A municipal sewer authority runs a rolling survey of its mains and buys its inspection equipment by open tender. Crews of two need a cable-fed pipe inspection crawler robot that drives in from a manhole and shows the whole pipe wall, joints and side connections included. Today they enter large pipes on foot and leave small ones unseen. The existing cable reels stay in use. Bids are compared on price and on repair in the authority's own workshop, so running gear, camera and cable must come off with hand keys, and wearing parts must stay obtainable for ten years.

The maker is a precision machine shop of fourteen people with one certified welder. It has no foundry, and no more than €8,000 for tooling.

| Need | Target or limit |
|---|---|
| Volume | 120 a year |
| Price, without reel | €28,000; build cost up to €10,000 |
| Pipe bore | 300 to 2000 mm; camera on the centreline from 300 to 750 mm |
| Entry | 600 mm manhole; rigid length up to 900 mm |
| Mass | up to 30 kg |
| Load carried on the chassis | 50 kg of extra instruments |
| Speed, bores from 600 mm | at least 25 m/min |
| Slope, without extra load | 35° |
| View | all round the wall, and to 120° from straight ahead |
| Camera from lowest to highest position | up to 30 s |
| Supply | 72 V DC at the reel, 260 W at the crawler |
| Existing cable | 9 mm, up to 300 m; eight 0.75 mm² power cores, two screened pairs |
| Recovery by the cable | 1470 N pull |
| Lowering | 260 N on one lifting point |
| Environment | IP68 at 10 m of water; sewage, grit; −10 to 50 °C |

---

**Two wheel sizes for one body**

The 300 mm bore fixes the cross-section, while speed and ledges in the big mains want large wheels. One wheel size can't serve both, so the wheels change and the body stays. Six 130 mm wheels drive in small pipes. For larger ones, four pneumatic tyres of 230 mm bolt on outside the front and rear small wheels, through extenders. Belly clearance rises from 29 to 79 mm. Tracks would grip well on a flat floor, but their width and height can't be changed with a hand key.

In the 300 mm bore the small treads touch about 90 mm from the middle, so the axles sit √(150² − 90²) − 62 = 58 mm below centre. The folded platform tops out 112 mm above the axles, 54 mm above centre. Tightest are the wheel screws' heads, 126 mm out and 63 mm down: 141 mm from the centre, 9 mm clear.

**Driving six axles from two motors**

Six wheel motors would mean six gearheads, six encoders and more wiring, and the price aim rules them out. I use one 48 V, 100 W gearmotor a side. It gives 7.3 N m at 88 rpm. A 2:1 bevel pair turns the rear axle at 44 rpm with about 14 N m, and a row of spur gears carries the drive forward. Module 1.5 with 25 teeth gives 37.5 mm between centres, so three idlers fill the 150 mm axle pitch exactly. A chain would be lighter, but would need a tensioner inside a sealed room.

On a 35° slope 27.4 kg needs 27.4 × 9.81 × 0.574 × 0.115 / 2 = 8.9 N m a side. The worst case is a turn on the spot with the 50 kg aboard. With the load centred, each tyre carries 190 N and scrubs sideways 150 mm from the middle. At a friction of 0.4 that takes 17.8 N m a side, above the rating but under the 22 N m current limit. Above about 0.5 the crawler must turn in an arc. Both motors at 3.3 A and 48 V would draw 317 W, so hard turns have to run at reduced voltage.

Wheel load and scrub at a friction of 0.5 bend the 14 mm axle seat by about 21 N m, or 78 MPa before the notch of the key seat. The notch can triple that to 234 MPa, still below the 600 MPa or so at which quenched and tempered 420 stainless yields; fatigue in sewage has to be worked out. The seal track can also be hardened against grit. The row's gears are hardened 42CrMo4. The idler pins are held at both ends, in the hull and in a dowelled gear cover, because an idler loads its pin with two tooth forces of 1.17 kN.

**Getting the camera to the middle**

The camera axis lies 8 mm plus the lift's rise above the axles, so the 300 mm bore needs a rise of 50 mm. On the tyres in a 750 mm bore it needs about 212 mm. A single-stage mast with that stroke can't stand in the small pipe. A parallel-arm lift folds flat, but with 336 mm arms it would carry the camera 152 mm back, towards the wheels. A scissor with both fixed pivots at the rear keeps the platform over the hull and rises from 32 to 282 mm.

The actuator lies lengthwise in the platform. Its Tr10 × 2 screw pushes a link on a lever of the inner arms. Folded is the hard end: the platform moves 6.6 times as fast as the nut, so 80 N of platform, head and accessories needs about 525 N before friction. The drive is rated at 750 N. The ratio falls to 2.1 at the top. The nut travels 73 mm at 3 mm/s, so a full stroke takes 24 s, and the screw locks itself. Arms, rails and side plates are laser-cut 304 plate. The two arm frames are welded in jigs, which one welder can keep up with.

**Looking all round**

The head rolls endlessly through a slip ring, and the pod swings 135° each way between two cheeks. A pan-and-tilt pair would leave blind sectors behind its own bracket. Both axes use the same 16 mm gearmotor. Roll has 0.85 N m; a 2.2 kg head that is 10 mm out of balance takes 0.22. Swing has 0.5 N m; a pod of 1 kg with the same error would take 0.1. The rest is for seal friction, which I have to measure. A 10x zoom camera and ten lamps serve the larger bores.

**Gas inside, water outside**

Ten metres of water is 1 bar. Hull, camera carrier and head are three separate rooms filled with dry gas at 0.7 bar, so their seals see only 0.3 bar at depth, and a leak shows on a pressure sensor before the dive. Each axle and the roll spindle have two pressure lip seals back to back, one against gas and one against water. The lift screw, the swing trunnions and the tail have X-rings, which seal both ways.

The housings are milled from 6061-T6 and anodised. A casting would save metal on the hull, whose block weighs about 9 kg, but the pattern would eat the tooling money, and porosity is a risk in a gas-tight wall. Milling asks for corner radii that a cutter can reach and for pockets open to one side. The only mould is a small one for the wheel treads. Tyres, bearings, gearmotors, bevel gears, connectors and cameras are bought in.

**Cable and leads**

Four cores out and four back over 300 m make 3.5 Ω, so at 260 W about 55 V arrive. Two motors at 100 W, lift, cameras and lamps add up to 248 W before converter losses. A coiled lead takes video and data up to the platform, and two plugged lines bring it 24 V, one for the lift and one for cameras and lamps. A stalled lift therefore leaves the picture alive. The tail joint swings from level to upright, so the crawler can hang nose down from its cable.

**Assembly and repair**

The right tail bracket goes onto the hull first, then axles, idlers, gear covers and carriers. The motors follow as a unit on a dowelled bulkhead, then the board, tail and belly lid. The finished lift is screwed on through the rail feet, then come wheels and head. For repair, the bulkhead's dowels have puller threads and the motor unit drops out from below. The head plugs onto its spindle and is held by three screws, and one screw clamps each small wheel or extender.

**Check against the brief**

- Bore: met for fit at 300 mm. Centreline met, to about 720 mm on small wheels and 870 mm on tyres. Light and zoom at 2000 mm: to be tested.
- Entry: met; folded, 376 × 230 mm has a 441 mm diagonal. Length is about 780 mm.
- Mass: 25.4 to 27.4 kg by estimate; the brakes, the explosion protection and the instruments' rack come on top, to be weighed with them; 2.6 kg are left to the limit.
- 50 kg load: partly met, for driving on the level; turning on the spot is limited as above. Fixing the instruments: missed; the lift folds down onto the deck, so a rack that clears lift and wheels has to be worked out from their sizes.
- Speed: met, 44 rpm × 0.72 m = 32 m/min, or 30 on the tyres' shoulders in a 600 mm bore.
- Slope: met on torque for the crawler itself, with 89 N left at rated torque for the friction of gears and seals and to drag the cable. Cable drag, and the grip of 0.7 that slime may not give: to be tested. Standing there without power: missed, for want of brakes.
- View: met for reach, 135° and endless roll. Missed for the pipe's floor, where the front guard's rods cross the picture: they must be moved out of it, or the authority asked whether it accepts them.
- Lift time: met, 24 s.
- Supply: the lift (0.6 A at 24 V, 14 W) must stand still while the crawler drives; the other 234 W leave 26 W for converter losses and brake coils, to be tested. Existing cable: met, once the plug is potted onto it.
- Cable pull: the four 5 mm fitted screws of the tail see 19 MPa in line, and up to 57 MPa when the cable pulls straight up; the whole path is to be proof-pulled. With the brakes shut, dragging the loaded crawler along the level on locked wheels takes at most 77.4 × 9.81 × 0.7 = 532 N.
- Lifting point: at 260 N the front hook screw carries about 600 N, 69 MPa in shear; its bending across the 6 mm gear cover has to be worked out. At 27.4 kg the crawler weighs 269 N, so the hook is to be reckoned and proof-loaded for the final weight.
- IP68, temperature and wear by sewage and grit: to be tested. Explosive sewer gas: missed, as told below.
- Hand-key repair: met for wheels, head and cable. How the rear axles are drawn from their bonded bevel wheels is still to be settled.
- Spares for ten years: standard bearings, seals and tyres serve it; gearmotors, cameras and slip ring need a supply agreement.
- Price: not costed. Two drive motors instead of six, bought tyres and bearings, repeated axle parts and no castings serve it; brakes, explosion protection and the instruments' rack add to it. The costing must be done before release, with the tread mould and welding jigs set against the €8,000 for tooling.
- Volume: not shown; the machining hours for 120 a year have to be added up.

Known weak spots: the front guard is a replaceable fender and no handle, but hands will grab it all the same. A 9 mm rod would yield at about 150 N on its bar, less than the crawler's weight, so the rod is 14 mm thick: that takes 150 × (14/9)³ = 565 N, twice the weight, but hides more of the floor. The wheels have no brake; shorted motors and gearing must hold them. Shorting only slows them, and from a slope above the manhole the crawler could roll back onto the crew, so each motor needs a spring-applied brake that closes without power and holds the rated wheel torque, 14 / 142 = 0.1 N m, so that the crawler stands wherever it can climb. The 21 mm behind each motor are too short for it, as the unit needs 12 of them to slide into mesh; the bay must grow forward, and the camera carrier give up the empty 30 mm at the rear of its deep part. The deck sockets' leads, the drive board's front post, the carrier's fill valve and the lift rest, whose thread would open into the bay, then need new places, and the board needs outputs for the coils. Nothing here is rated for explosive gas, so crews must test the air first. That test doesn't reach 300 m into the main, so the gas-filled rooms, rear camera, lamps and plugs need certified explosion protection, with a cut-off when gas is lost; its cost has to be worked out.

The model that follows has no brakes, no explosion protection and no fixings for the instruments, and its guard's rods cross the picture of the pipe's floor. It can't be released until the first three are put right and the rods are moved or accepted by the authority.

design.py (build123d, millimetres) builds the pieces and their assembly, and ends with product, the parts list, where each made piece names the folder of its shop programs. Part 1 of 5:

FILE: design.py
"""Tethered six-wheel pipe inspection crawler with a scissor lift and a roll-and-swing camera head.

x points to the crawler's right, y forward, z up. An outline is a list of corners (u, v); a third number
rounds that corner, or chamfers it if it is negative. Turned pieces have outlines of (radius, z).
"""
import functools
import math

from build123d import *


def mirror_u(half):
    return half + [(-p[0], *p[1:]) for p in half[::-1]]


def mirror_v(half):
    return half + [(p[0], -p[1], *p[2:]) for p in half[::-1]]


def grid(us, vs):
    return [(u, v) for u in us for v in vs]


def polar(radius, angle):
    return radius * math.cos(math.radians(angle)), radius * math.sin(math.radians(angle))


def bolt_circle(radius, count, start=0):
    return [polar(radius, start + 360 * k / count) for k in range(count)]


def oblong(u0, u1, v0, v1, r=0):
    return [(u0, v0, r), (u1, v0, r), (u1, v1, r), (u0, v1, r)]


# ---- Standards ---------------------------------------------------------------------------------------------------------------
PITCH = {2: 0.4, 2.5: 0.45, 3: 0.5, 4: 0.7, 5: 0.8, 6: 1, 8: 1, 10: 1, 16: 1, 24: 1.5}  # ISO 261, fine from M8
CLEARANCE = {2: 2.4, 2.5: 2.9, 3: 3.4, 4: 4.5, 5: 5.5, 6: 6.6}  # ISO 273, medium
CAP_HEAD = {2: 3.8, 2.5: 4.5, 3: 5.5, 4: 7, 5: 8.5, 6: 10}  # ISO 4762
GROOVE = {1.5: (2.1, 1.15), 2: (2.7, 1.5)}  # ISO 3601 face grooves by cord: width, depth
KEY_DEPTH = {3: (1.8, 1.4), 4: (2.5, 1.8), 5: (3, 2.3)}  # DIN 6885: in the shaft, in the hub
LEAD_IN, REAM_STOCK = 0.5, 0.2
SEAT_GRIP = 0.01  # rolling bearings: journals k5, bores M7 where the outer ring is pressed in
CUP_GRIP = 0.03  # drawn cups in aluminium: bores R6
X_CORD, X_GLAND = 2.62, 4.7  # X-rings on slow shafts seal both ways, with grease between their lips; the groove is so much wider than the shaft
BACKLASH, HEAD_BACKLASH = 0.08, 0.025  # of the module, on each gear
CENTRE = [(0, 0)]

# ---- Hull: origin in the middle of the middle axle ----------------------------------------------------------------------------
TYRE_R = 115
AXLE_PITCH = 150
AXLES = [-AXLE_PITCH, 0, AXLE_PITCH]
HULL_X, HULL_Y, HULL_Z = 61, 191, 35
LEDGE_Y, LEDGE_Z = 179, 20  # seats of the rails' feet
HULL_SIDE = mirror_u([(183, -HULL_Z), (HULL_Y, -23), (HULL_Y, LEDGE_Z), (167, HULL_Z)])
WELL_X, WELL_Y = 37, 56  # the open well that the camera carrier sinks into
BOSS_X, BOSS_Y = 26, -206
BOSS_SIDE = [(-HULL_Y, -23, 8.5), (-185, -32), (-180, 0), (-HULL_Y, LEDGE_Z), (BOSS_Y, 13), (BOSS_Y, -18)]
HULL_PLAN = mirror_u([(BOSS_X, BOSS_Y), (BOSS_X, -HULL_Y), (HULL_X, -HULL_Y, -2), (HULL_X, HULL_Y, -2), (WELL_X, HULL_Y, -1), (WELL_X, WELL_Y, 9)])
TROUGH, TROUGH_Z = oblong(-11, 11, -124, -66, 7), 28  # room for the push link when folded
REST_AT, REST_L = [(0, 49)], 15  # the folded platform lands on this post, and finds its zero there
BAY_X, BAY_REAR, BAY_FRONT, BAY_TOP = 38, -177, 42, 26  # motor bay
BAY = oblong(-BAY_X, BAY_X, BAY_REAR, BAY_FRONT, 6.5)
BAY_PAD_Z = 21  # the pad seats the bulkhead's foot, and its block over the bay's whole width
BAY_ROOF, BEVEL_ROOF = oblong(-BAY_X, BAY_X, -96, BAY_FRONT, 6.5), oblong(16, BAY_X, BAY_REAR, -122, 6.5)
CROWN_ROOM, CROWN_ROOM_Z = oblong(22, BAY_X, -166, -134, 6.5), 27.5  # over each bevel wheel
BELLY_Z, BELLY_T = -31, 5
BELLY_LID = oblong(-52, 52, -182, 48, 7)
BELLY_SEAL = oblong(-40.5, 40.5, -179.5, 44.5, 9)
BELLY_POCKET, BELLY_POCKET_Z = oblong(-36, 36, -104, 38, 6.5), -33  # room for the bulk capacitors and the motor plugs
BELLY_SCREWS = grid((-46, 46), (-173, -125, -75, -25, 25, 41))
COVER_X, GEAR_FLOOR_X, GEAR_ROOF_X = 55, 46, 56.5
GEAR_COVER = oblong(-179, 179, -33, 33, 22)
GEAR_POCKET = oblong(-171.5, 171.5, -21.5, 21.5, 21)
COVER_SEAL = oblong(-174, 174, -24, 24, 23.5)
SCREW_ROWS = (-28.2, 28.2)
CARRIER_SCREWS = grid((-10, 10), SCREW_ROWS)
AXLE_SCREWS = [(y + u, v) for y in AXLES for u, v in CARRIER_SCREWS]
HOOK_SCREWS = grid((58, 92), SCREW_ROWS[1:])
COVER_SCREWS = [p for p in grid((-92, -58, 58, 92), SCREW_ROWS) if p not in HOOK_SCREWS]
COVER_DOWELS, COVER_DOWEL_D = grid((-112, 112), SCREW_ROWS[:1]), 4
DOWEL_SLOT = grid((-0.5, 0.5), (0,))  # the second dowel only keeps the cover from turning
LINE_X, LINE_DECK_Y = 24.5, 33  # the two blue supply lines
DECK_PORTS = grid((LINE_X, -LINE_X), (LINE_DECK_Y,))
HULL_VALVE = [(0, 0)]

# ---- Wheel drive: z of the turned pieces counts from the hull's middle plane ---------------------------------------
DRIVE_MODULE, DRIVE_TEETH = 1.5, 25
IDLERS = [k * DRIVE_MODULE * DRIVE_TEETH for k in (-3, -2, -1, 1, 2, 3)]
GEAR_X0, GEAR_X1, GEAR_HUB_X, GEAR_BORE = 46.5, 56, 62, 17
GEAR_TIP_R = DRIVE_MODULE * (DRIVE_TEETH + 2) / 2
AXLE_GEAR = [(GEAR_BORE / 2, GEAR_X0, -0.3), (GEAR_TIP_R, GEAR_X0), (GEAR_TIP_R, GEAR_X1), (14, GEAR_X1), (14, GEAR_HUB_X, -0.3), (GEAR_BORE / 2, GEAR_HUB_X, -0.3)]
IDLER_PIN_D, IDLER_PIN_X, IDLER_PIN_L, IDLER_BORE = 8, 39.5, 20, 12 - SEAT_GRIP  # needle bearing HK0810
# Each pin is pressed into the hull, and its far end lies in a close bore of the dowelled cover: a mean 25 and 70 MPa at the peak of 2350 N
IDLER_SEAT_D, IDLER_EYE_D, IDLER_EYE_L = IDLER_PIN_D - 0.03, IDLER_PIN_D + 0.08, 3.2
IDLER_X0, IDLER_X1, IDLER_BEARING_X = 46.15, 56.35, 46.25
IDLER_GEAR = [(IDLER_BORE / 2, IDLER_X0, -0.3), (9, IDLER_X0), (9, GEAR_X0), (GEAR_TIP_R, GEAR_X0), (GEAR_TIP_R, GEAR_X1), (9, GEAR_X1), (9, IDLER_X1),
              (IDLER_BORE / 2, IDLER_X1, -0.3)]
# Both bearings are pressed onto the axle on the bench; their outer rings slide into bores H7 and are shut in by shoulders
INNER_BEARING_X, OUTER_BEARING_X = 39, 70
# Two seals stand back to back on a web of each carrier, with grease between them: the gas presses the inner one onto it, the water the outer one
SEAL_W, AXLE_WEB = 5, (85.5, 87)
SEAT_D, HUB_X, AXLE_END, AXLE_THREAD = 14, 93, 116, 18
INBOARD_D, GEAR_SEAT_D, OUTBOARD_D = 15 + SEAT_GRIP, GEAR_BORE + 0.02, 17 + SEAT_GRIP
AXLE_START, SHOULDER_X, COLLAR_X = 39.2, 46.1, OUTER_BEARING_X - 0.1
AXLE_OUTER = [(INBOARD_D / 2, SHOULDER_X), (GEAR_SEAT_D / 2, SHOULDER_X, -0.3), (GEAR_SEAT_D / 2, GEAR_HUB_X), (10.5, GEAR_HUB_X), (10.5, COLLAR_X),
              (OUTBOARD_D / 2, COLLAR_X), (OUTBOARD_D / 2, HUB_X, -0.4), (6.985, HUB_X), (6.985, AXLE_END, -LEAD_IN), (0, AXLE_END)]
AXLE = [(0, AXLE_START), (INBOARD_D / 2, AXLE_START, -LEAD_IN)] + AXLE_OUTER
BEVEL_BORE, BEVEL_X0, BEVEL_X1, BEVEL_WASHER_T = 13, 20, 37.5, 2
DRIVE_AXLE = [(0, BEVEL_X0 + 0.3), (6.49, BEVEL_X0 + 0.3, -LEAD_IN), (6.49, BEVEL_X1), (INBOARD_D / 2, BEVEL_X1, -0.3)] + AXLE_OUTER
# Keys as width, length, middle: at the peak of 22 N m their flanks bear 180 MPa at most, the bevel wheel's 106
GEAR_KEY, WHEEL_KEY, BEVEL_KEY, PINION_KEY = (5, 14, 54), (5, 20, 104.5), (5, 16, 28.5), (3, 16, 44.5)
BEVEL_KEY_SEAT = (BEVEL_KEY[0], 23, 27.5)  # open at the axle's end, for a key with square ends
CARRIER_BORE, CARRIER_END = 35, AXLE_WEB[1] + SEAL_W
AXLE_CARRIER = [(CARRIER_BORE / 2, 56.6, -LEAD_IN), (21.98, 56.6, -LEAD_IN), (21.98, 57.8), (20.85, 57.8), (20.85, 59.9), (21.98, 59.9), (21.98, HULL_X),
                (38, HULL_X), (38, 65, -1), (22, 65), (22, CARRIER_END, -1), (14, CARRIER_END, -LEAD_IN), (14, AXLE_WEB[1]), (11, AXLE_WEB[1]),
                (11, AXLE_WEB[0]), (14, AXLE_WEB[0]), (14, OUTER_BEARING_X + 10, -LEAD_IN), (CARRIER_BORE / 2, OUTER_BEARING_X + 10)]
CARRIER_SPIGOT_D, CARRIER_FACE_X, CARRIER_RING_X = 44, 65, 58.85
# With 1.5 for shock, the bevel flanks bear 1110 MPa at 14 N m and 1390 at 22; case-hardened, they endure 1500
BEVEL_MODULE, PINION_TEETH, CROWN_TEETH, BEVEL_FACE = 1.5, 17, 34, 9.5
MOTOR_X, MOTOR_Y, MOTOR_D, MOTOR_L = 19, -91.5, 36, 112
MOTORS = [(MOTOR_X, 0), (-MOTOR_X, 0)]
MOTOR_HOLES, MOTOR_PILOT_D = bolt_circle(15.5, 4, 30), 22
# Each motor is screwed to its adapter on the bench; that goes onto the bulkhead last, by four screws that stand beside the motor
ADAPTER, ADAPTER_T, ADAPTER_WEB, ADAPTER_SCREWS = oblong(-18.5, 18.5, -18.5, 18.5, 3), 4, 2.5, grid((-15, 15), (-15, 15))
REGISTER_D, REGISTER_L, CLIP_ROOM_D = 31, 2, 26
BULKHEAD_Y, BULKHEAD_FRONT, BULKHEAD_FOOT_Z, DRIVE_BOARD_Z = -121.5, MOTOR_Y - ADAPTER_T, 15, -20
BULKHEAD = oblong(-37.5, 37.5, DRIVE_BOARD_Z, BAY_PAD_Z)
BULKHEAD_FOOT = mirror_u([(14.5, -168, 4), (14.5, -140, 20), (22, BULKHEAD_Y, 8.5), (36, BULKHEAD_Y), (36, BULKHEAD_FRONT)])
BULKHEAD_SCREWS = grid((-9, 9), (-160, -141))
BULKHEAD_TIES, TIE_SEAT_Z, BULKHEAD_THREAD = grid((-33.5, 33.5), (-118,)), -12, 8  # a long screw holds the block down beside each bevel mesh
TIE_NOTCH = oblong(29.5, 45, -130, -114, 3.5)  # room for its head
# The dowels stand 4 proud and have a puller thread: once they are drawn, the drive unit slides out of mesh and drops out of the bay
BULKHEAD_DOWELS, BULKHEAD_DOWEL_D, BULKHEAD_DOWEL_L, BULKHEAD_DOWEL_SEAT = grid((0,), (-161, -131)), 6, 16, 6
LOOM_POST, LOOM_POST_L = [(3, -150)], 35  # its clip holds the looms clear of the bevel gears
CLIP_AT, CLIP_BORE, CLIP_W = (11, -17.5), 5, 7
# The pinion's shank runs in two needle bearings HK1512, so the gear motor gives torque only; stations from the cones' apex
PINION_SHANK_D, PINION_BORE, PINION_BACK, PINION_BEARINGS, PINION_CLIP, PINION_END = 14.97, 21 - CUP_GRIP, 27.5, (28.5, 40.5), 52.65, 55
BOARD_T = 1.6
DRIVE_BOARD = mirror_u([(37, -115, 2), (37, 21, 2), (5, 21, 1), (5, 29, 2)])
BOARD_POSTS, BOARD_POST_L = [(0, 24)], 45
BOARD_REAR_SCREWS = grid((-33, 33), (-111,))
BOARD_RELIEF = mirror_u([(29.5, -130), (29.5, -107.5, 3), (45, -107.5), (45, -90)])  # the board touches the bulkhead only at its screws

# ---- Wheels -------------------------------------------------------------------------------------------------------------------
# The axle's end screw clamps the small wheel: on its boss, or through the extender that slips over the boss and two drive pins
SMALL_WHEEL_X, HUB_END, CLAMP_X, EXTENDER_CLAMP_X, HUB_BOSS_R = 68, 99, 117, 122, 14
WHEEL_HUB = [(37, SMALL_WHEEL_X, -LEAD_IN), (41.95, SMALL_WHEEL_X, -LEAD_IN), (41.95, HUB_END, -1), (HUB_BOSS_R - 0.02, HUB_END),
             (HUB_BOSS_R - 0.02, CLAMP_X, -LEAD_IN), (7, CLAMP_X, -0.3), (7, HUB_X, -0.3), (37, HUB_X)]
DRIVE_PINS, DRIVE_PIN_D = grid((0,), (-19, 19)), 5
SMALL_TREAD = [(42, 0), (65, 0), (64.8, 7), (58, 7), (56, 22), (48, 31), (42, 31)]
SMALL_LUG, SMALL_LUG_R, SMALL_LUGS = [(0, 6), (5.6, 6), (4.6, 26, 4), (0, 26)], 57, 24
TYRE_X, EXTENDER_FACE = 147, 143
EXTENDER = [(HUB_BOSS_R, HUB_END, -LEAD_IN), (24, HUB_END, -LEAD_IN), (24, 133, 3), (40, 133, -1), (40, EXTENDER_FACE, -LEAD_IN), (15.97, EXTENDER_FACE),
            (15.97, 152, -LEAD_IN), (12, 152, -LEAD_IN), (12, EXTENDER_CLAMP_X), (5.25, EXTENDER_CLAMP_X), (5.25, CLAMP_X + 0.3), (HUB_BOSS_R, CLAMP_X + 0.3)]
BEAD_R, BEAD_GRIP, RIM_R, RIM_W = 50.8, 1.05, 60.5, 35  # bead seat of a 4 inch split rim
OUTER_RIM = [(16, 0, -LEAD_IN), (BEAD_R, 0, -LEAD_IN), (BEAD_R, 31), (RIM_R, 31), (RIM_R, RIM_W, 2), (50, RIM_W), (32, 29, 25), (20, 17), (16, 17, -LEAD_IN)]
INNER_RIM = [(16, 0, -LEAD_IN), (BEAD_R, 0, -LEAD_IN), (BEAD_R, 31), (RIM_R, 31), (RIM_R, RIM_W, 2), (47, RIM_W, 3), (47, 4, 2), (16, 4, -LEAD_IN)]
SPOKES, RIM_WEB = 10, 5
RIM_WINDOW = mirror_v([(20.5, 5, 4.1), (46.5, 13.4, 4.5), (48.5, 4, 20)])
RIM_BOLTS = bolt_circle(31, 5, 36)
VALVE_NOTCH, VALVE_R = oblong(35, 60, -4.3, 4.3, 4.1), 40
TYRE = mirror_v([(BEAD_R - BEAD_GRIP, 31), (61, 31), (62, 36), (84, 42, 40), (108, 36, 12), (TYRE_R, 13, 70)])
TYRE_AIR = mirror_v([(BEAD_R - 2, 25), (62, 25), (84, 37, 20), (107, 25, 12)])
TYRE_RIBS, TYRE_RIB_D = mirror_v([(67, 36.8), (83, 40)]), 2.4  # rings on the side walls
TREAD_LAYER = mirror_v([(120, 45), (97, 45), (99, 38), (105.5, 32, 8), (111.5, 12, 60)])
TREAD_PITCHES, TREAD_GAP = 48, 2.6
TREAD_RINGS = (-24, -6, 6, 24)  # grooves that run round the tyre
TREAD_SIPE = [(6.5, 6), (4, 11), (4, 19), (6.5, 24), (7.5, 44)]  # one edge of a groove across the tread

# ---- Hooks and guard ----------------------------------------------------------------------------------------------------------
HOOK_T = 5
HOOK = [(50, 22, 4), (100, 22, 4), (104, 44, 20), (130, 65, 40), (186, 66, 5), (184, 84, 20), (166, 103, 30), (140, 109, 35), (116, 100, 20), (105, 87, 4),
        (129, 87, 2), (131, 97, 3), (143, 97, 4), (143, 78, 6), (98, 60, 30), (76, 38, 15), (50, 36, 4)]
HOOK_WINDOW = [(154, 74, 2), (177, 74, 2), (170, 88, 15), (154, 98, 2)]
GUARD_D, GUARD_Z, GUARD_BEND = 14, -21.6, 22
# Four countersunk screws hold each tab in their cones: with the crawler's weight on the front bar they bear 670 N each, 76 MPa in shear
TAB_T, GUARD_TAB = 4, mirror_v([(133, 13, 2), (168, 13, 2), (182, 10, 2)])  # about the rod's axis
UPPER_TAB_SCREWS, LOWER_TAB_SCREWS = (grid((AXLE_PITCH - 10, AXLE_PITCH + 10), (z,)) for z in (2 * GUARD_Z - SCREW_ROWS[0], SCREW_ROWS[0]))
TAB_SCREWS = UPPER_TAB_SCREWS + LOWER_TAB_SCREWS  # the lower ones share the threads of the axle carrier's screws, outside the seal
CORE_PLUG_D, CORE_PLUG_X = 6, 43.8  # the upper holes are tapped from the gear side, and closed there
GUARD_ROOT_X = WELL_X - TAB_T - GUARD_D / 2
GUARD = mirror_u([(GUARD_ROOT_X, 167), (GUARD_ROOT_X, 196), (54, 218), (54, 378)])  # ends 18 ahead of the lamp caps

# ---- Tail: the body's origin is on its pivot ----------------------------------------------------------------------------------
TAIL_Y, TAIL_Z, TAIL_ANGLE = -224, -2, 14
BRACKET_IN, BRACKET_OUT, BRACKET_H = 14, 35, 15
TAIL_BRACKET = [(BOSS_X, -191.3), (BRACKET_OUT, -191.3, -0.5), (BRACKET_OUT, -210, 3), (BOSS_X, -214.5, 3.2), (BOSS_X, -238, -1), (BRACKET_IN, -238, -1),
                (BRACKET_IN, BOSS_Y), (BOSS_X, BOSS_Y)]
BRACKET_SCREWS, BRACKET_THREAD = grid((-198,), (TAIL_Z - 9, TAIL_Z + 9)), 12
FITTED_D, FITTED_HEAD_D = 5.02, 8  # shoulder screws in reamed holes carry the tether's pull in shear
PASSAGE_X, PASSAGE_D = 20, 7  # wire way through the right bracket
LINER_Y, LINER_L = -220, 44  # the liner covers the edge of the pin's window, and is the inner wall of the O-ring's gland
TAIL_X, TAIL_COVER_X, TAIL_FACE = 13.7, -10.7, -45
TAIL_BODY = [(18, -14), (18, -6), (16.5, -3), (16.5, 16.5, 15), (-4, 16.5, 4), (-7, 18), (-27, 18, 4), (-33, 29, 3), (-63, 29, 3), (-63, 20), (TAIL_FACE, 20),
             (TAIL_FACE, -20, 2), (10, -20, 3)]
TAIL_ROOM, TAIL_ROOM_X = oblong(-36, 9, -9, 9, 6), 6
TAIL_SEAL = oblong(-38.2, 11.2, -11.2, 11.2, 8.2)
TAIL_SCREWS = [(-38, 24), (-57, 24.5), (-39, -15.6), (-20, -15.8), (9, -14.8)]
HOLLOW_PIN_END = 35
HOLLOW_PIN = [(4.5, 6.5, -LEAD_IN), (5.98, 6.5, -0.4), (5.98, BOSS_X), (7.5, BOSS_X), (7.5, HOLLOW_PIN_END, -LEAD_IN), (4.5, HOLLOW_PIN_END)]
DRUM_D, DRUM_X = 18, 23.5  # the thumb screw's 300 N hold 1.2 N m on this drum
TAIL_PIN = [(0, 7.7), (4.02, 7.7, -LEAD_IN), (4.02, TAIL_X), (DRUM_D / 2 - 0.02, TAIL_X), (DRUM_D / 2 - 0.02, DRUM_X, -LEAD_IN), (4.9, DRUM_X),
            (4.9, 26.5, -1), (0, 26.5)]
PLUG_SHELL = [(13.5, 0.3), (19.5, 0.3, -2), (19.5, 43, -1), (16.5, 43), (13.5, 39), (13.5, 29), (8, 29), (8, 26), (11.25, 26), (11.25, 3.5), (13.5, 3.5)]
SHELL_SCREWS, SHELL_SEAT = [(0, 16), (0, 23)], 16.5
SHELL_LOCKS, SHELL_LOCK_SEAT = grid((-7, 7), (5.5,)), 15.4
SPRING_WIRE, SPRING_R, SPRING_PITCH, SPRING_TURNS, SPRING_Z = 2.5, 12.27, 9, 10, 30.3
CLOSED_PITCH, CLOSED_TURNS = 2.7, 2  # at the free end
COIL_SCREW = [(0, SPRING_Z + SPRING_PITCH / 2)]  # bears on the coil's first turn from below
SLEEVE_D, SLEEVE_BORE = 20, 12
SLEEVE_PATH = [(0, 30), (0, 148), (-54, 270)]  # up, back

# ---- Scissor lift: an arm's origin is on its fixed pivot ----------------------------------------------------------------------
PLATE_T = 4
INNER_X, OUTER_X, RAIL_X = 32, 40, 48  # inner faces of the three layers
PIVOT_Y, PIVOT_Z = -176, 45
ARM = 336
RISE, RISE_FOLDED, STROKE = 198, 32, 250
LEVER_ROD, LEVER_PIN = (47, -8), (71, -32)
LINK, LINK_R, LINK_X, LINK_PIN_D, CARRIAGE_PIN_Z = 92, 9, 9, 6, -22


def arm_angle(rise):
    return math.degrees(math.asin(rise / ARM))


def slider_y(rise):
    return PIVOT_Y + math.sqrt(ARM**2 - rise**2)


def lever_pin(rise):
    """The lever's pin (y, z) as the platform sees it."""
    y, z = polar(math.hypot(*LEVER_PIN), math.degrees(math.atan2(LEVER_PIN[1], LEVER_PIN[0])) - arm_angle(rise))
    return PIVOT_Y + y, z


def carriage_y(rise):
    y, z = lever_pin(rise)
    return y + math.sqrt(LINK**2 - (CARRIAGE_PIN_Z - z) ** 2)


ROLLER_D, SLOT_W = 11, 11.2
PIN_STEM, SHIM_T = PLATE_T + 0.6, 1.5  # a shim covers the thread's relief, so that the thread fills the arm
SLOT_REAR, SLOT_FRONT = slider_y(RISE_FOLDED + STROKE), slider_y(RISE_FOLDED)
FOOT_T = 5
RAIL = mirror_u([(168, HULL_Z), (180, 29), (180, LEDGE_Z + FOOT_T), (187, LEDGE_Z + FOOT_T), (187, 33), (189, 38, 4), (189, 57, 9)])
RAIL_HOLES = grid(range(-122, -21, 25), (PIVOT_Z,))
FOOT_X, FOOT_Y = 56, 186  # the screws stand outboard of the rail, where a driver reaches them
RAIL_FOOT = oblong(-12, 4.8, -5.5, 5.5, 2)
OUTER_ARM_W, BRACE_U = 20, 30
INNER_ARM = [(-10, 10, 9), (-10, -8, 9), (78, -25, 30), (230, -12), (ARM + 9, -9, 8.5), (ARM + 9, 10, 9)]
ARM_WINDOWS = [[(17, -4, 2), (36, -7, 2), (36, 3, 2), (17, 3, 2)], [(65, -12, 2), (81, -17, 6), (107, -14.5, 2), (107, 2, 2), (65, 2, 2)],
               [(117, -13.5, 2), (153, -10.5, 2), (153, 2, 2), (117, 2, 2)], [(186, -8, 2), (224, -5, 2), (224, 3, 2), (186, 3, 2)],
               [(233, -5, 2), (272, -4, 2), (272, 3, 2), (233, 3, 2)]]
ROD_D, BRACE_D, LEVER_T, FOOT_ROD_THREAD = 12, 10, 6, 7
LEVER_BUSH_D = 8  # H7 seat of the plain bearing that the lever's pin runs in


def rod_profile(d, shoulder):
    """A cross rod, with a spigot through the arm at each end."""
    return mirror_v([(d / 2, shoulder), (d / 2 - 1.05, shoulder), (d / 2 - 1.05, shoulder + PLATE_T, -0.3), (0, shoulder + PLATE_T)])


def pin_profile(grip):
    """A shoulder screw, M6 with an 8 mm shoulder."""
    return [(0, -PIN_STEM), (3, -PIN_STEM, -0.6), (3, 0), (2.3, 0), (2.3, SHIM_T), (3.98, SHIM_T), (3.98, grip + 0.3), (7.5, grip + 0.3),
            (7.5, grip + 3.2, -0.8), (0, grip + 3.2)]


def roller_profile(start, grip):
    """A bronze roller whose collar keeps the arm off the plate."""
    return [(4, start + 0.1, -0.3), (7.5, start + 0.1, -0.3), (7.5, grip - PLATE_T - 0.1), (5.47, grip - PLATE_T - 0.1), (5.47, grip + 0.2, -0.3),
            (4, grip + 0.2, -0.3)]


SHORT_GRIP, LONG_GRIP, PIN_FLATS = RAIL_X - OUTER_X, RAIL_X - INNER_X, 13
# The long pins take the whole thrust of the lift: they are stub axles, welded into the inner arms, 15 thick up to the plates
STUB_L, STUB_END, CAP_STEM = 10, LONG_GRIP + 0.6, 7.5
STUB_BUSH = 10.5  # bushes and rollers have 0.9 of end play, for the scatter of the welded frame
LONG_PIN = [(0, -PLATE_T), (ROD_D / 2 - 1.05, -PLATE_T, -0.3), (ROD_D / 2 - 1.05, 0), (7.5, 0), (7.5, STUB_L, -0.3), (3.98, STUB_L), (3.98, STUB_END, -0.3),
            (0, STUB_END)]
PIN_CAP = [(0, -CAP_STEM), (2.5, -CAP_STEM, -LEAD_IN), (2.5, -1.4), (1.9, -1.4), (1.9, 0), (7.5, 0), (7.5, 2.9, -0.8), (0, 2.9)]
PIVOT_BUSH = [(4.02, STUB_BUSH, -0.3), (7.5, STUB_BUSH, -0.3), (7.5, LONG_GRIP - PLATE_T), (5.52, LONG_GRIP - PLATE_T), (5.52, LONG_GRIP + 0.2, -0.3),
              (4.02, LONG_GRIP + 0.2, -0.3)]  # pressed into the side plate, its bore closes to 8.01

# ---- Platform: z counts from the line of the upper pivots ---------------------------------------------------------------------
SIDE_PLATE = [(191, 31, 3), (173, 31, 3), (150, 14, 3), (19, 14, 3), (-5, 31, 3), (-23, 31, 3), (-24, 24, 2), (-58, 24, 6), (-128, 10, 6), (-189, 10, 11),
              (-189, -13, 11), (191, -13, 8)]
SIDE_WINDOWS = [oblong(-67, -24, -7, 16, 3), [(-107, -7, 3), (-73, -7, 3), (-73, 14, 3), (-107, 6, 3)]]
FRONT_SCREWS, MID_SCREWS = grid((180,), (15.5, 25.5)), grid((-16,), (15.5, 25.5))
BRIDGE_SCREWS = grid((-161,), (-5.5, 4.5))
TOP_Z, LID_Z, FLANGE_Z = 35, 30, 12
BOX_X, FLANGE_X, BOX_REAR, BOX_FRONT, BOX_BOTTOM, BLOCK_Y = 31, 45, 17, 192, -72, 171
BOX_SIDE = [(BOX_REAR, LID_Z), (BOX_REAR, -27, -2), (60, -27), (60, BOX_BOTTOM, -2), (BOX_FRONT, BOX_BOTTOM), (BOX_FRONT, LID_Z)]
BOX_SECTION = mirror_u([(BOX_X, BOX_BOTTOM, -2), (BOX_X, FLANGE_Z), (FLANGE_X, FLANGE_Z), (FLANGE_X, LID_Z)])
BOX_BLOCK = mirror_u([(46, -35), (46, -13), (RAIL_X, -13), (RAIL_X, LID_Z)])
BOX_BLEND = [(165, FLANGE_Z), (BLOCK_Y, FLANGE_Z, 3.2), (BLOCK_Y, 6), (175, 6), (175, 14), (165, 14)]
BOX_TRAY, TRAY_Z = mirror_u([(41, 27, 4.2), (41, 48, 4.2), (30, 54, 6), (30, 180, 4.2)]), 15
BOX_SEAL = mirror_u([(43, 25, 6.2), (43, 49.2, 6.2), (32, 55.2, 4), (32, 182, 6.2)])
BOX_WELL, BOX_WELL_Z = oblong(-20, 27, 64, 160, 8.5), -62
BOX_STEP, BOX_STEP_Z = oblong(-20, 27, 120, 180, 4.2), 4
BOX_CRADLE, BOX_CRADLE_Z = oblong(-27, 27, 27, 48, 6.5), -20
BOX_TUNNEL = oblong(-16, 16, 40, 80)
BOX_RECESS, BOX_RECESS_X = oblong(180, 200, -66, -39, 3.2), 27.5
LID_SCREWS = grid((-39, 39), (64, 98, 132, 165)) + grid((-25, 25), (20.7, 187.5))
PLATFORM_REAR, SKIRT_Z, SPINE_Z, SLIDE_X = -24, 11, 24, 18.5
SKIRT = [(RAIL_X, PLATFORM_REAR), (RAIL_X, BLOCK_Y - 0.3), (FLANGE_X + 0.3, BLOCK_Y - 0.3), (FLANGE_X + 0.3, -4, 6.5), (42, -10, 2), (42, PLATFORM_REAR)]
VALVE_AT = [(0, 80)]
LIFT_BOARD, LIFT_BOARD_SCREWS = oblong(-29, 29, 56, 124, 2), [(-25, 60), (25, 60), (-25, 108)]
LINE_PORTS = grid((LINE_X, -LINE_X), (-14,))
LEAD_PORTS = grid((36.5, -36.5), (21,))

# ---- Lift drive ----------------------------------------------------------------------------------------------------
# The screw's thrust goes through a 6201 in the motor flange, behind the shaft seal, straight into the carrier's wall.
# Screw and nut run in grease between two bellows; the carriage slides on polymer bushes that need none.
SCREW_Z, SCREW_LEAD, SCREW_TAIL, SCREW_END_D = 2, 2, -105, 7  # Tr10 x 2 has a core of 7.2 to 7.5
SCREW_AT = [(0, SCREW_Z)]
# The rods take the push link's side load: they give 0.09 at 750 N, and the nut floats 0.3 each way on two shoulder screws, so it passes thrust only
GUIDES, GUIDE_D, GUIDE_BUSH_D, GUIDE_BUSH_L = grid((-15.5, 15.5), (15.5,)), 10, 12, 10
KEEPER_Y, FLANGE_Y, LIFT_SEAL_Y = 5, 13, 13.5
THRUST_Y0, THRUST_Y1, THRUST_BORE = 18, 28, 32
LIFT_MOTOR_Y, LIFT_MOTOR_WALL, LIFT_MOTOR_D, LIFT_MOTOR_L, LIFT_SPIGOT_D = 42, 4, 28, 76, 36
FLANGE = mirror_u([(15.5, -23, 3), (23.5, 2, 10), (23.5, 21, 6), (12, 28.5, 3)])
FLANGE_SCREWS, FLANGE_SCREW_Y = mirror_u([(7.5, 24), (11.5, -18.5)]), 8.5
LIFT_MOTOR_HOLES = bolt_circle(11, 4, 45)
LIFT_MOTOR_SCREWS = [(u, SCREW_Z + v) for u, v in LIFT_MOTOR_HOLES]
END_Y0, END_Y1, GUIDE_SEAT = -130, -120, 5
END_BLOCK = mirror_u([(10, -6.5), (10, 7.5, 5.2), (23, 7.5, 5), (23, SPINE_Z, 3)])
END_RELIEF = oblong(-140, -122, -20, 0)  # clears the folded lever
END_SCREWS = grid((-5.5, 5.5), (-125,))
TENON_X, TENON_Y, TENON_Z, TENON_SCREWS = 12, -166, 28.5, grid((-6, 6), (-160.5,))  # the rear bridge holds the spine's end down
CARRIAGE_PIN_SCREW, LEVER_PIN_SCREW = [(13.5, CARRIAGE_PIN_Z)], [(6.15, 0)]
GUIDE_ROD = [(0, END_Y1 - GUIDE_SEAT), (GUIDE_D / 2, END_Y1 - GUIDE_SEAT, -LEAD_IN), (GUIDE_D / 2, KEEPER_Y + GUIDE_SEAT, -LEAD_IN), (0, KEEPER_Y + GUIDE_SEAT)]
CARRIAGE = mirror_u([(9.2, -10, 3.2), (9.2, -28), (17.5, -28), (17.5, -8), (23.3, 8), (23.3, 23.3, 7.8)])
CARRIAGE_LUG = oblong(9.2, 17.5, -28, -14)
CARRIAGE_Y0, CARRIAGE_Y1, SLEEVE_Y0, SLEEVE_Y1, GUIDE_SLEEVE_D = -9, 8, -27, 21.5, 15
NUT_D, NUT_FLANGE_T, NUT_FLOAT, NUT_SCREWS = 16, 2.8, 0.3, grid((-13, 13), (SCREW_Z,))
CUFF_L, BELLOWS_D, BELLOWS_FOLDS = 4, 24, 14  # the folds close to 12 and open to 85
COUPLING_Y0, COUPLING_Y1, COUPLING_SOCKET = 7.3, 37, 10
COUPLING = [(0, COUPLING_Y0), (7.5, COUPLING_Y0, -LEAD_IN), (7.5, THRUST_Y0), (6 + SEAT_GRIP / 2, THRUST_Y0), (6 + SEAT_GRIP / 2, THRUST_Y1), (5.75, THRUST_Y1),
            (5.75, THRUST_Y1 + 1.1), (5.98, THRUST_Y1 + 1.1), (5.98, COUPLING_Y1, -LEAD_IN), (0, COUPLING_Y1)]
COUPLING_PIN, COUPLING_SCREWS = [(0, 10.5)], [(0, 33)]

# ---- Rear of the platform -----------------------------------------------------------------------------------------------------
HOOD_T, HOOD_REAR, HOOD_FRONT = 1.5, -184, -24.5
HOOD_SIDE = [(HOOD_FRONT, TOP_Z), (HOOD_FRONT, 24.6), (-58, 24.6), (-128, 10.6), (-180, 10.6, 3), (-180, TOP_Z)]
LEAD_AT, LEAD_D, GROMMET_D, GROMMET_L = (24.5, 14), 8, 10.5, 28
LINE_ELBOW, LEAD_ELBOW = (7.5, 7), (7, 8)  # elbow sockets: height and reach of the mouth
SOCKET_L, LEAD_PLUG_L, BULKHEAD_L = 6, 12, 18
COIL_R, COIL_PITCH, COIL_TURNS, COIL_FOOT, COIL_LEAN = 11.5, 38, 3.75, (38, -242, 56), 6.5  # the coiled lead, as far as the lift stretches it
LEAD_NECK = [(3, -26, -44), (2, -25, -18), (0, -14, -3), (0, 0, 0)]  # from the grommet's mouth
HOOD_BACK = [(-41, TOP_Z), (-41, 10.6, 2), (-33, 10.6), (-33, 21, 1), (14, 21, 1), (14, 9), (19, 9), (19, 19, 5), (31, 19, 5), (31, 10.6), (41, 10.6, 2), (41, TOP_Z)]
HOOD_SIDE_SCREWS, HOOD_BACK_SCREWS, HOOD_TOP_SCREWS = [(-174, 16)], grid((16.5,), (22.6, 28.8)), grid((-10, 10), (-36,))
BRIDGE_Y0, BRIDGE_Y1, BRIDGE_LEG_Y, BRIDGE_Z = HOOD_REAR + HOOD_T, -155, -167, 20
BRIDGE_X, BRIDGE_TOP, LEAD_END_Y = RAIL_X - HOOD_T, TOP_Z - HOOD_T, BRIDGE_Y0 + GROMMET_L
BRIDGE = [(-RAIL_X, -10), (-39, -10), (-39, BRIDGE_Z, 2.2), (17, BRIDGE_Z, 2.2), (17, 6.5, 4), (31.5, 6.5, 4), (31.5, BRIDGE_Z, 2.2), (39, BRIDGE_Z, 2.2), (39, -10),
          (RAIL_X, -10), (RAIL_X, 10), (BRIDGE_X, 10), (BRIDGE_X, BRIDGE_TOP, -2), (-BRIDGE_X, BRIDGE_TOP, -2), (-BRIDGE_X, 10), (-RAIL_X, 10)]
REAR_CAMERA, REAR_Y0, REAR_Y1 = oblong(-31, 12, -14, BRIDGE_Z, 5), -187, -157
REAR_LENS, REAR_LAMPS = [(-16, 3)], grid((3.5,), (-6.5, 12.5))
REAR_ROOM, REAR_LED_D = [REAR_LAMPS[0], *REAR_LENS, REAR_LAMPS[1]], 6.5
REAR_SEAL, REAR_LEAD_D, REAR_GLAND_L = oblong(-28.9, 9.9, -11.9, 17.9, 5), 4, 11  # an O-ring, sealing screws and a gland close the back
REAR_GLAND, REAR_PLATE_T = [(-21, 3)], 5
REAR_TOP_SCREWS = grid((-25, -6), (-172,))
REAR_PLATE_SCREWS, REAR_LEAD_Y = [(-24, -7), (-24, 13), (5, 3)], REAR_Y1 + REAR_PLATE_T + REAR_GLAND_L

# ---- Lamp plate and roll axis: (x, z) count from the roll axis ----------------------------------------------------------------
ROLL_Z = -37
LAMP_PLATE = mirror_u([(30, -35, 3.2), (32, -45, 1), (53, -45, 4), (62, -35, 4), (62, 44, 3), (55, 48, 3.2), (33, 72, 5)])
BEZEL_Y, BEZEL_FRONT, LAMP_BOARD_Y = 202, 212, 199
LAMPS = mirror_u([(47, -31.5), (48, 31), (22, 53.5)])
LAMP_TRACK = mirror_u([LAMPS[0], (42, -16), (42, 16), LAMPS[1], LAMPS[2]])  # middle line of the lamp board
LAMP_BOARD_W, LENS_D, LENS_Y = 12, 15, 208.5
LAMP_WIRES, TEST_PORT = [(0, 53.5)], [(-57, 41)]
BEZEL_SCREWS = mirror_u([(36, -40.5), (56, -17), (56, 19), (39, 53.5)]) + [(0, 66.5)]
PLATE_SCREWS = grid((-23, 23), (-23, 23))
GRIP_NOTCHES, GRIP_NOTCH_D, GRIP_NOTCH_L = grid((-65, 65), range(-26, 35, 15)), 10, 6.5  # on both sides of the seam
ROLL_BEARINGS, ROLL_BORE = (163, 187), 37
ROLL_WEB, BEZEL_BORE = (199.5, 201), 46  # two seals stand back to back on this web, as on the axles
ROLL_SPACER = [(16.5, 170), (18.45, 170, -0.3), (18.45, 186.9, -0.3), (16.5, 186.9)]
# The head is a sealed unit that plugs onto the spindle's nose, and a key turns it. Two cone-point screws bear on the front flanks of their seats and draw
# its neck onto the shoulder with 2.5 kN, which takes 15 N m to open. A cross screw lies in a notch of the nose as a second catch
HEAD_Y, NOSE_STEP_Y, NOSE_RING_Y, NOSE_Y, NOSE_D, NOSE_TIP_D = 214, 222.5, 224.75, 227, 22, 18
NECK_Y, NECK_D, NOSE_KEY = 207, 42, (3, 10, 213)
SPINDLE_D, SPINDLE_Y0, SPINDLE_Y1, SEAL_TRACK_D = 25 + SEAT_GRIP, 163.2, 194, 28
ROLL_SEAT_D, NOSE_SEAT_D = 19.98, NOSE_D - 0.03
SPINDLE = [(4, 143.3, -LEAD_IN), (ROLL_SEAT_D / 2, 143.3, -0.4), (ROLL_SEAT_D / 2, 144.7), (9.5, 144.7), (9.5, 146),
           (ROLL_SEAT_D / 2, 146), (ROLL_SEAT_D / 2, SPINDLE_Y0),
           (SPINDLE_D / 2, SPINDLE_Y0, -LEAD_IN), (SPINDLE_D / 2, SPINDLE_Y1), (SEAL_TRACK_D / 2, SPINDLE_Y1, -LEAD_IN), (SEAL_TRACK_D / 2, NECK_Y, -0.8),
           (NOSE_SEAT_D / 2, NECK_Y), (NOSE_SEAT_D / 2, NOSE_STEP_Y, -LEAD_IN), (8.975, NOSE_STEP_Y), (8.975, 223.7), (7.85, 223.7), (7.85, 225.8), (8.975, 225.8),
           (8.975, NOSE_Y, -LEAD_IN), (6, NOSE_Y, -0.3), (6, 195), (4, 195)]  # the wide bore takes up the slack of the socket's wires
SPINDLE_SCREW_Y, CONE_SEAT_D, CONE_DRAW, CATCH_NOTCH = 218.5, 6, 0.3, 1.8
HEAD_MODULE, HEAD_PINION_TEETH, ROLL_TEETH = 1, 17, 34
ROLL_GEAR_Y0, ROLL_GEAR_Y1, ROLL_KEY = 146, 151, (3, 10, 154)
ROLL_GEAR = [(10, ROLL_GEAR_Y0, -0.3), (18, ROLL_GEAR_Y0), (18, ROLL_GEAR_Y1), (14, ROLL_GEAR_Y1), (14, 162.9, -0.3), (10, 162.9, -0.3)]
ROLL_MOTOR_ANGLE = 5 * 360 / ROLL_TEETH
ROLL_MOTOR_AT = polar(HEAD_MODULE * (HEAD_PINION_TEETH + ROLL_TEETH) / 2, ROLL_MOTOR_ANGLE)
HEAD_MOTOR_D, HEAD_MOTOR_L, HEAD_MOTOR_HOLES = 16, 46, grid((-5.5, 5.5), (0,))
PINION_Z0, PINION_Z1, PINION_SET_Z = 5.7, 10, 12.3  # from the motor's face
HEAD_PINION = [(1.51, PINION_Z0), (9.5, PINION_Z0), (9.5, PINION_Z1), (5.5, PINION_Z1), (5.5, 14.6, -0.3), (1.51, 14.6)]
ROLL_BRACKET_Y0, ROLL_BRACKET_Y1, ROLL_BRACKET_TOP = 140, 145, 45
ROLL_BRACKET = [(-17, -17, 6), (17, -17, 6), (25, 12, 6), (25, ROLL_BRACKET_TOP), (-17, ROLL_BRACKET_TOP)]
ROLL_BRACKET_SCREWS = grid((-10, 17), (168,))
SLIP_RING_SCREWS = grid((-9.3, 9.3), (0,))

# ---- Head: origin where the swing axis crosses the roll axis ------------------------------------------------------------------
SWING_Y = 324
FORK_REAR, FORK_X, FORK_Z, GAP_X, CHEEK_X = HEAD_Y - SWING_Y, 36, 29, 26, 48
TIP_Y0, TIP_Y1, CAP_Y = 19, 29, 43
CHEEK_EDGE = [(CHEEK_X, 17, 3), (38, FORK_Z)]
FORK_GAP = oblong(-GAP_X, GAP_X, -50, 60, 6.5)
CHEEK_SCREWS = grid((-90, -38, 13), (-23.5, 23.5))
CHEEK_SEAT_X, CHEEK_FLOOR_X = 38.5, 46
CHEEK_ROOM = oblong(-100, 13.5, -16.3, 16.3, 5)
CHEEK_SEAL = oblong(-102.5, 15.8, -18.8, 18.8, 6)
CHEEK_PAD = oblong(-20, 16, -12, 12, 6)
CHEEK_PLAN = [(FORK_X, FORK_REAR), (CHEEK_X + 2, FORK_REAR, -7), (CHEEK_X + 2, TIP_Y0 - 0.2), (FORK_X, TIP_Y0 - 0.2)]
FORK_TRAY, FORK_TRAY_X = oblong(-100, -53, -16.5, 16.5, 3.2), -25
FORK_WAY, FORK_WAY_X = oblong(-100, -60, -9.5, 9.5, 8.2), -12
FORK_ROOM, SWING_MOTOR_X = oblong(-93, -60, -9.5, 9.5, 8.2), 31
HEAD_VALVE, HEAD_PLUG_Y = [(0, -81)], -93
CATCH_AT, CATCH_Z, CATCH_THREAD = [(-NOSE_D / 2, SPINDLE_SCREW_Y - SWING_Y)], 16, (-15, -7)
TIP_FLUTES, FLUTE, FLUTE_D = (22.3, 25.7), ((49.2, 16), (37.2, 30.4)), 2  # on the four slopes behind the lamp caps
WIRE_CHANNEL, CHANNEL_X, LAMP_LEAD = oblong(-95, 13, 12.2, 16.5, 2.1), 30, (32, 14.3)
CROSS_HOLE, PRESSURE_LAMP = [(-95, 13.2)], [(-91, 0)]
HEAD_BOARD, HEAD_BOARD_SCREWS, SPACER_H = oblong(-91, -54, -15.8, 15.8, 3), [(-87.8, -12.8), (-57.2, 12.8)], 2
SWING_TEETH, SWING_IDLER_TEETH = 22, 28
SWING_IDLERS = [(-HEAD_MODULE * (SWING_TEETH + k * SWING_IDLER_TEETH) / 2, 0) for k in (1, 3)]
SWING_MOTOR_Y = SWING_IDLERS[1][0] - HEAD_MODULE * (SWING_IDLER_TEETH + HEAD_PINION_TEETH) / 2
SWING_GEAR_X0, SWING_GEAR_X1 = 36.8, 41
SWING_IDLER = [(2.015, 36.2), (4.5, 36.2), (4.5, SWING_GEAR_X0), (15, SWING_GEAR_X0), (15, SWING_GEAR_X1), (4.5, SWING_GEAR_X1), (4.5, 45.8, -0.3), (2.015, 45.8)]
# Both trunnions enter the pod at their full 12 mm, in close round seats. The driven one ends in a tang; the flats of the bonded one turn it loose
PILOT_D, PILOT_X, TANG_X, LID_BOSS_X, SWING_SEAL_X = 11.98, 20.5, 17.5, 18.5, 27.5
SWING_SHAFT = [(0, TANG_X + 0.3), (5.6, TANG_X + 0.3, -0.4), (5.6, PILOT_X + 0.2), (PILOT_D / 2, PILOT_X + 0.6), (PILOT_D / 2, FORK_X),
               (7.2, FORK_X), (7.2, SWING_GEAR_X0), (12, SWING_GEAR_X0), (12, SWING_GEAR_X1), (4, SWING_GEAR_X1), (4, 45.8, -1), (0, 45.8)]
TANG_W, TANG_SLOT = 5, grid((-3, 3), (0,))
SWING, STOP_R, STOP_PIN_D, STOP_PIN_X, STOP_PLAY = 135, 23.5, 4, 22, 0.2  # a pin in the right cheek runs in an arc of the pod
TRUNNION = [(3.25, LID_BOSS_X, -1), (PILOT_D / 2, LID_BOSS_X, -LEAD_IN), (PILOT_D / 2, 36.1), (7.2, 36.1), (7.2, 39, -0.3), (3.25, 39, -1)]
CAP_SCREWS, TIP_PLUG = grid((FORK_X,), (-21, 21)), [(24, 0)]
CAP_ROOM, CAP_ROOM_Y = oblong(28.5, 43.5, -16.5, 16.5, 2.2), 34
CAP_WINDOW = oblong(29.5, 42.5, -14, 14, 6.4)
CAP_LAMPS = grid((FORK_X,), (-7, 7))

POD_X, POD_R, POD_FACE, POD_LID_X, POD_FLOOR_X = 25, 47, 42, -20.5, 16
POD = [(0, POD_LID_X), (39, POD_LID_X), (39, -POD_X, -LEAD_IN), (42, -POD_X), (POD_R, -13, 20), (POD_R, 13, 20), (42, POD_X), (0, POD_X)]
POD_ROOM = mirror_v([(32.5, 19.5, 4.2), (15, 21, 2), (15, 32, 4.2), (5, 32, 4.2), (5, 24, 2), (-25, 24, 8), (-35, 10, 8)])
POD_LID = [(6.01, LID_BOSS_X), (10, LID_BOSS_X, -LEAD_IN), (10, 20.5), (38.97, 20.5, -0.4), (38.97, 21.5), (37.85, 21.5), (37.85, 23.6), (38.97, 23.6), (38.97, POD_X),
           (6.01, POD_X, -0.3)]
POD_LID_SCREWS = grid((-4,), (-31.5, 31.5))
CAMERA_SCREWS = [(-10, -13), (10, 13)]
WINDOW, WINDOW_OPENING = oblong(-18.5, 18.5, -13.5, 13.5, 6), oblong(-15, 15, -10, 10, 3.2)
WINDOW_Y, FRAME_Y, TONGUE_Y = 35, 38, 39.5  # a tongue of each laser cover holds frame and glass down on the O-ring
WINDOW_SEAL = oblong(-17.45, 17.45, -12.45, 12.45, 4.95)
LASER_Z, LASER_SEAT_Y = 29, 26
LASER_COVER_SIDE = [(LASER_SEAT_Y, 22), (TONGUE_Y, 22), (TONGUE_Y, 10), (POD_FACE, 10), (POD_FACE, 23), (37, 33, 25), (LASER_SEAT_Y, 40.3)]
LASER_COVER_FRONT = mirror_u([(7, 11, 1), (7, 22, 3.2), (13, 22, 2.2), (13, 50, 2.2)])
LASER_POCKET = oblong(-13, 13, 22, 50, 2.2)
LASER_SCREWS = grid((-8.5, 8.5), (LASER_Z,))

# ---- Nets of the plugs, from pin 1 on ------------------------------------------------------------------------------
TETHER_PINS = ["VIN"] * 4 + ["GND"] * 4 + ["BUS_A", "BUS_B", "VIDEO_P", "VIDEO_N"]
LEAD_PINS = TETHER_PINS[-4:] + ["GND"]
LINE_PINS = {"right": ["+24V_LIFT", "GND"], "left": ["+24V", "GND", "+24V_LAMPS"]}
REAR_PINS = ["+12V", "GND", "REAR_VIDEO", "GND"]
RING_PINS = ["+12V", "GND", "HEAD_TX", "HEAD_RX", "HEAD_VIDEO", "GND", "HEAD_LED_A", "HEAD_LED_K"]
LAMP_PINS = ["PLATE_LED_A", "PLATE_LED_K"]
TWIN_LAMP_PINS = [["HEAD_LED_A", "HEAD_LED_LINK", "PRESSURE_OK", "GND"], ["HEAD_LED_LINK", "HEAD_LED_K"]]
POD_PINS = ["+12V", "GND", "HEAD_VIDEO", "GND", "CAMERA_RX", "+12V", "LASER_K"]


def motor_pins(motor):
    return [f"{motor}_M1", f"{motor}_M2", "+3V3", "GND", f"{motor}_A", f"{motor}_B"]


# ---- Sketches and features ---------------------------------------------------------------------------------------------------
WAYS = {"x": Vector(1, 0, 0), "y": Vector(0, 1, 0), "z": Vector(0, 0, 1)}


def plane(axis, at):
    """The sketch plane across an axis: (u, v) are (y, z), (x, z) or (x, y)."""
    return {"x": Plane.YZ.offset(at), "y": Plane.XZ.offset(-at), "z": Plane.XY.offset(at)}[axis]


def way(face):
    return WAYS[face[1]] * (1 if face[0] == "+" else -1)


def seats(face, at, points=CENTRE):
    """Places on a face such as "+x", each with its z pointing out of that face."""
    across = plane(face[1], at)
    return [Plane(across.from_local_coords(p), x_dir=across.x_dir, z_dir=way(face)).location for p in points]


def outline(corners):
    with BuildSketch() as sketch:
        Polygon(*[c[:2] for c in corners], align=None)
        for u, v, size in (c for c in corners if len(c) > 2 and c[2]):
            corner = sketch.vertices().sort_by_distance((u, v, 0))[0]
            if size > 0:
                fillet(corner, size)
            else:
                chamfer(corner, -size)
    return sketch.sketch


def discs(d, points=CENTRE):
    with BuildSketch() as sketch:
        with Locations(*points):
            Circle(d / 2)
    return sketch.sketch


def hexagon(flats):
    return outline(bolt_circle(flats / math.sqrt(3), 6))


def strip(points, width):
    """A round-ended band along a line of points."""
    with BuildSketch() as sketch:
        for a, b in zip(points, points[1:]):
            with Locations(((a[0] + b[0]) / 2, (a[1] + b[1]) / 2)):
                SlotCenterToCenter(math.dist(a, b), width, rotation=math.degrees(math.atan2(b[1] - a[1], b[0] - a[0])))
    return sketch.sketch


def grown(corners, by):
    return Face(outline(corners).face().outer_wire().offset_2d(by))


def gear_outline(module, teeth, backlash):
    """Involute teeth of 20 degrees, the first on +x."""
    pitch_r, pressure = module * teeth / 2, math.radians(20)
    base_r, root_r, tip_r = pitch_r * math.cos(pressure), pitch_r - 1.25 * module, pitch_r + module

    def half_angle(r):
        roll = math.acos(min(base_r / r, 1))
        return math.degrees((math.pi / 2 - backlash) / teeth + math.tan(pressure) - pressure - math.tan(roll) + roll)

    radii = (max(base_r, pitch_r - 0.9 * module), pitch_r, tip_r)
    foot = half_angle(radii[0]) + math.degrees(0.15 * module / root_r)
    with BuildLine() as tooth:
        for side in (-1, 1):
            flank = [polar(r, side * half_angle(r)) for r in radii]
            Line(polar(root_r, side * foot), flank[0])
            ThreePointArc(*flank)
        Line(polar(tip_r, -half_angle(tip_r)), polar(tip_r, half_angle(tip_r)))
        Line(polar(root_r, foot), polar(root_r, 360 / teeth - foot))
    return Face(Wire([edge.rotate(Axis.Z, 360 * k / teeth) for k in range(teeth) for edge in tooth.edges()]))


def pad(axis, start, end, sketch, mode=Mode.ADD):
    """Extrudes a sketch or an outline between two stations on an axis."""
    sketch = outline(sketch) if isinstance(sketch, list) else sketch
    extrude(plane(axis, min(start, end)) * sketch, abs(end - start), dir=WAYS[axis], mode=mode)


def pocket(axis, start, end, sketch):
    pad(axis, start, end, sketch, Mode.SUBTRACT)


def trim(axis, sketch):
    """Keeps what lies inside an outline, seen along an axis."""
    pad(axis, -500, 500, sketch, Mode.INTERSECT)


def turn(profile, mode=Mode.ADD):
    revolve(Plane.XZ * outline(profile), Axis.Z, mode=mode)


def hole(places, *steps):
    """A stepped hole at each place, from its (diameter, depth) corners."""
    corners = [(0, steps[0][1]), *steps, (0, steps[-1][1])]
    tool = Solid.revolve(Face(Wire.make_polygon([(d / 2, 0, -depth) for d, depth in corners])), 360, Axis.Z)
    with Locations(*places):
        add(tool, mode=Mode.SUBTRACT)


def drill(places, d, depth):
    hole(places, (d, 0), (d, depth))


def countersink(places, d, to):
    hole(places, (d, 0), (to, (d - to) / 2))


def bore(places, d, depth):
    """A seat with its lead-in."""
    hole(places, (d + 2 * LEAD_IN, 0), (d, LEAD_IN), (d, depth))
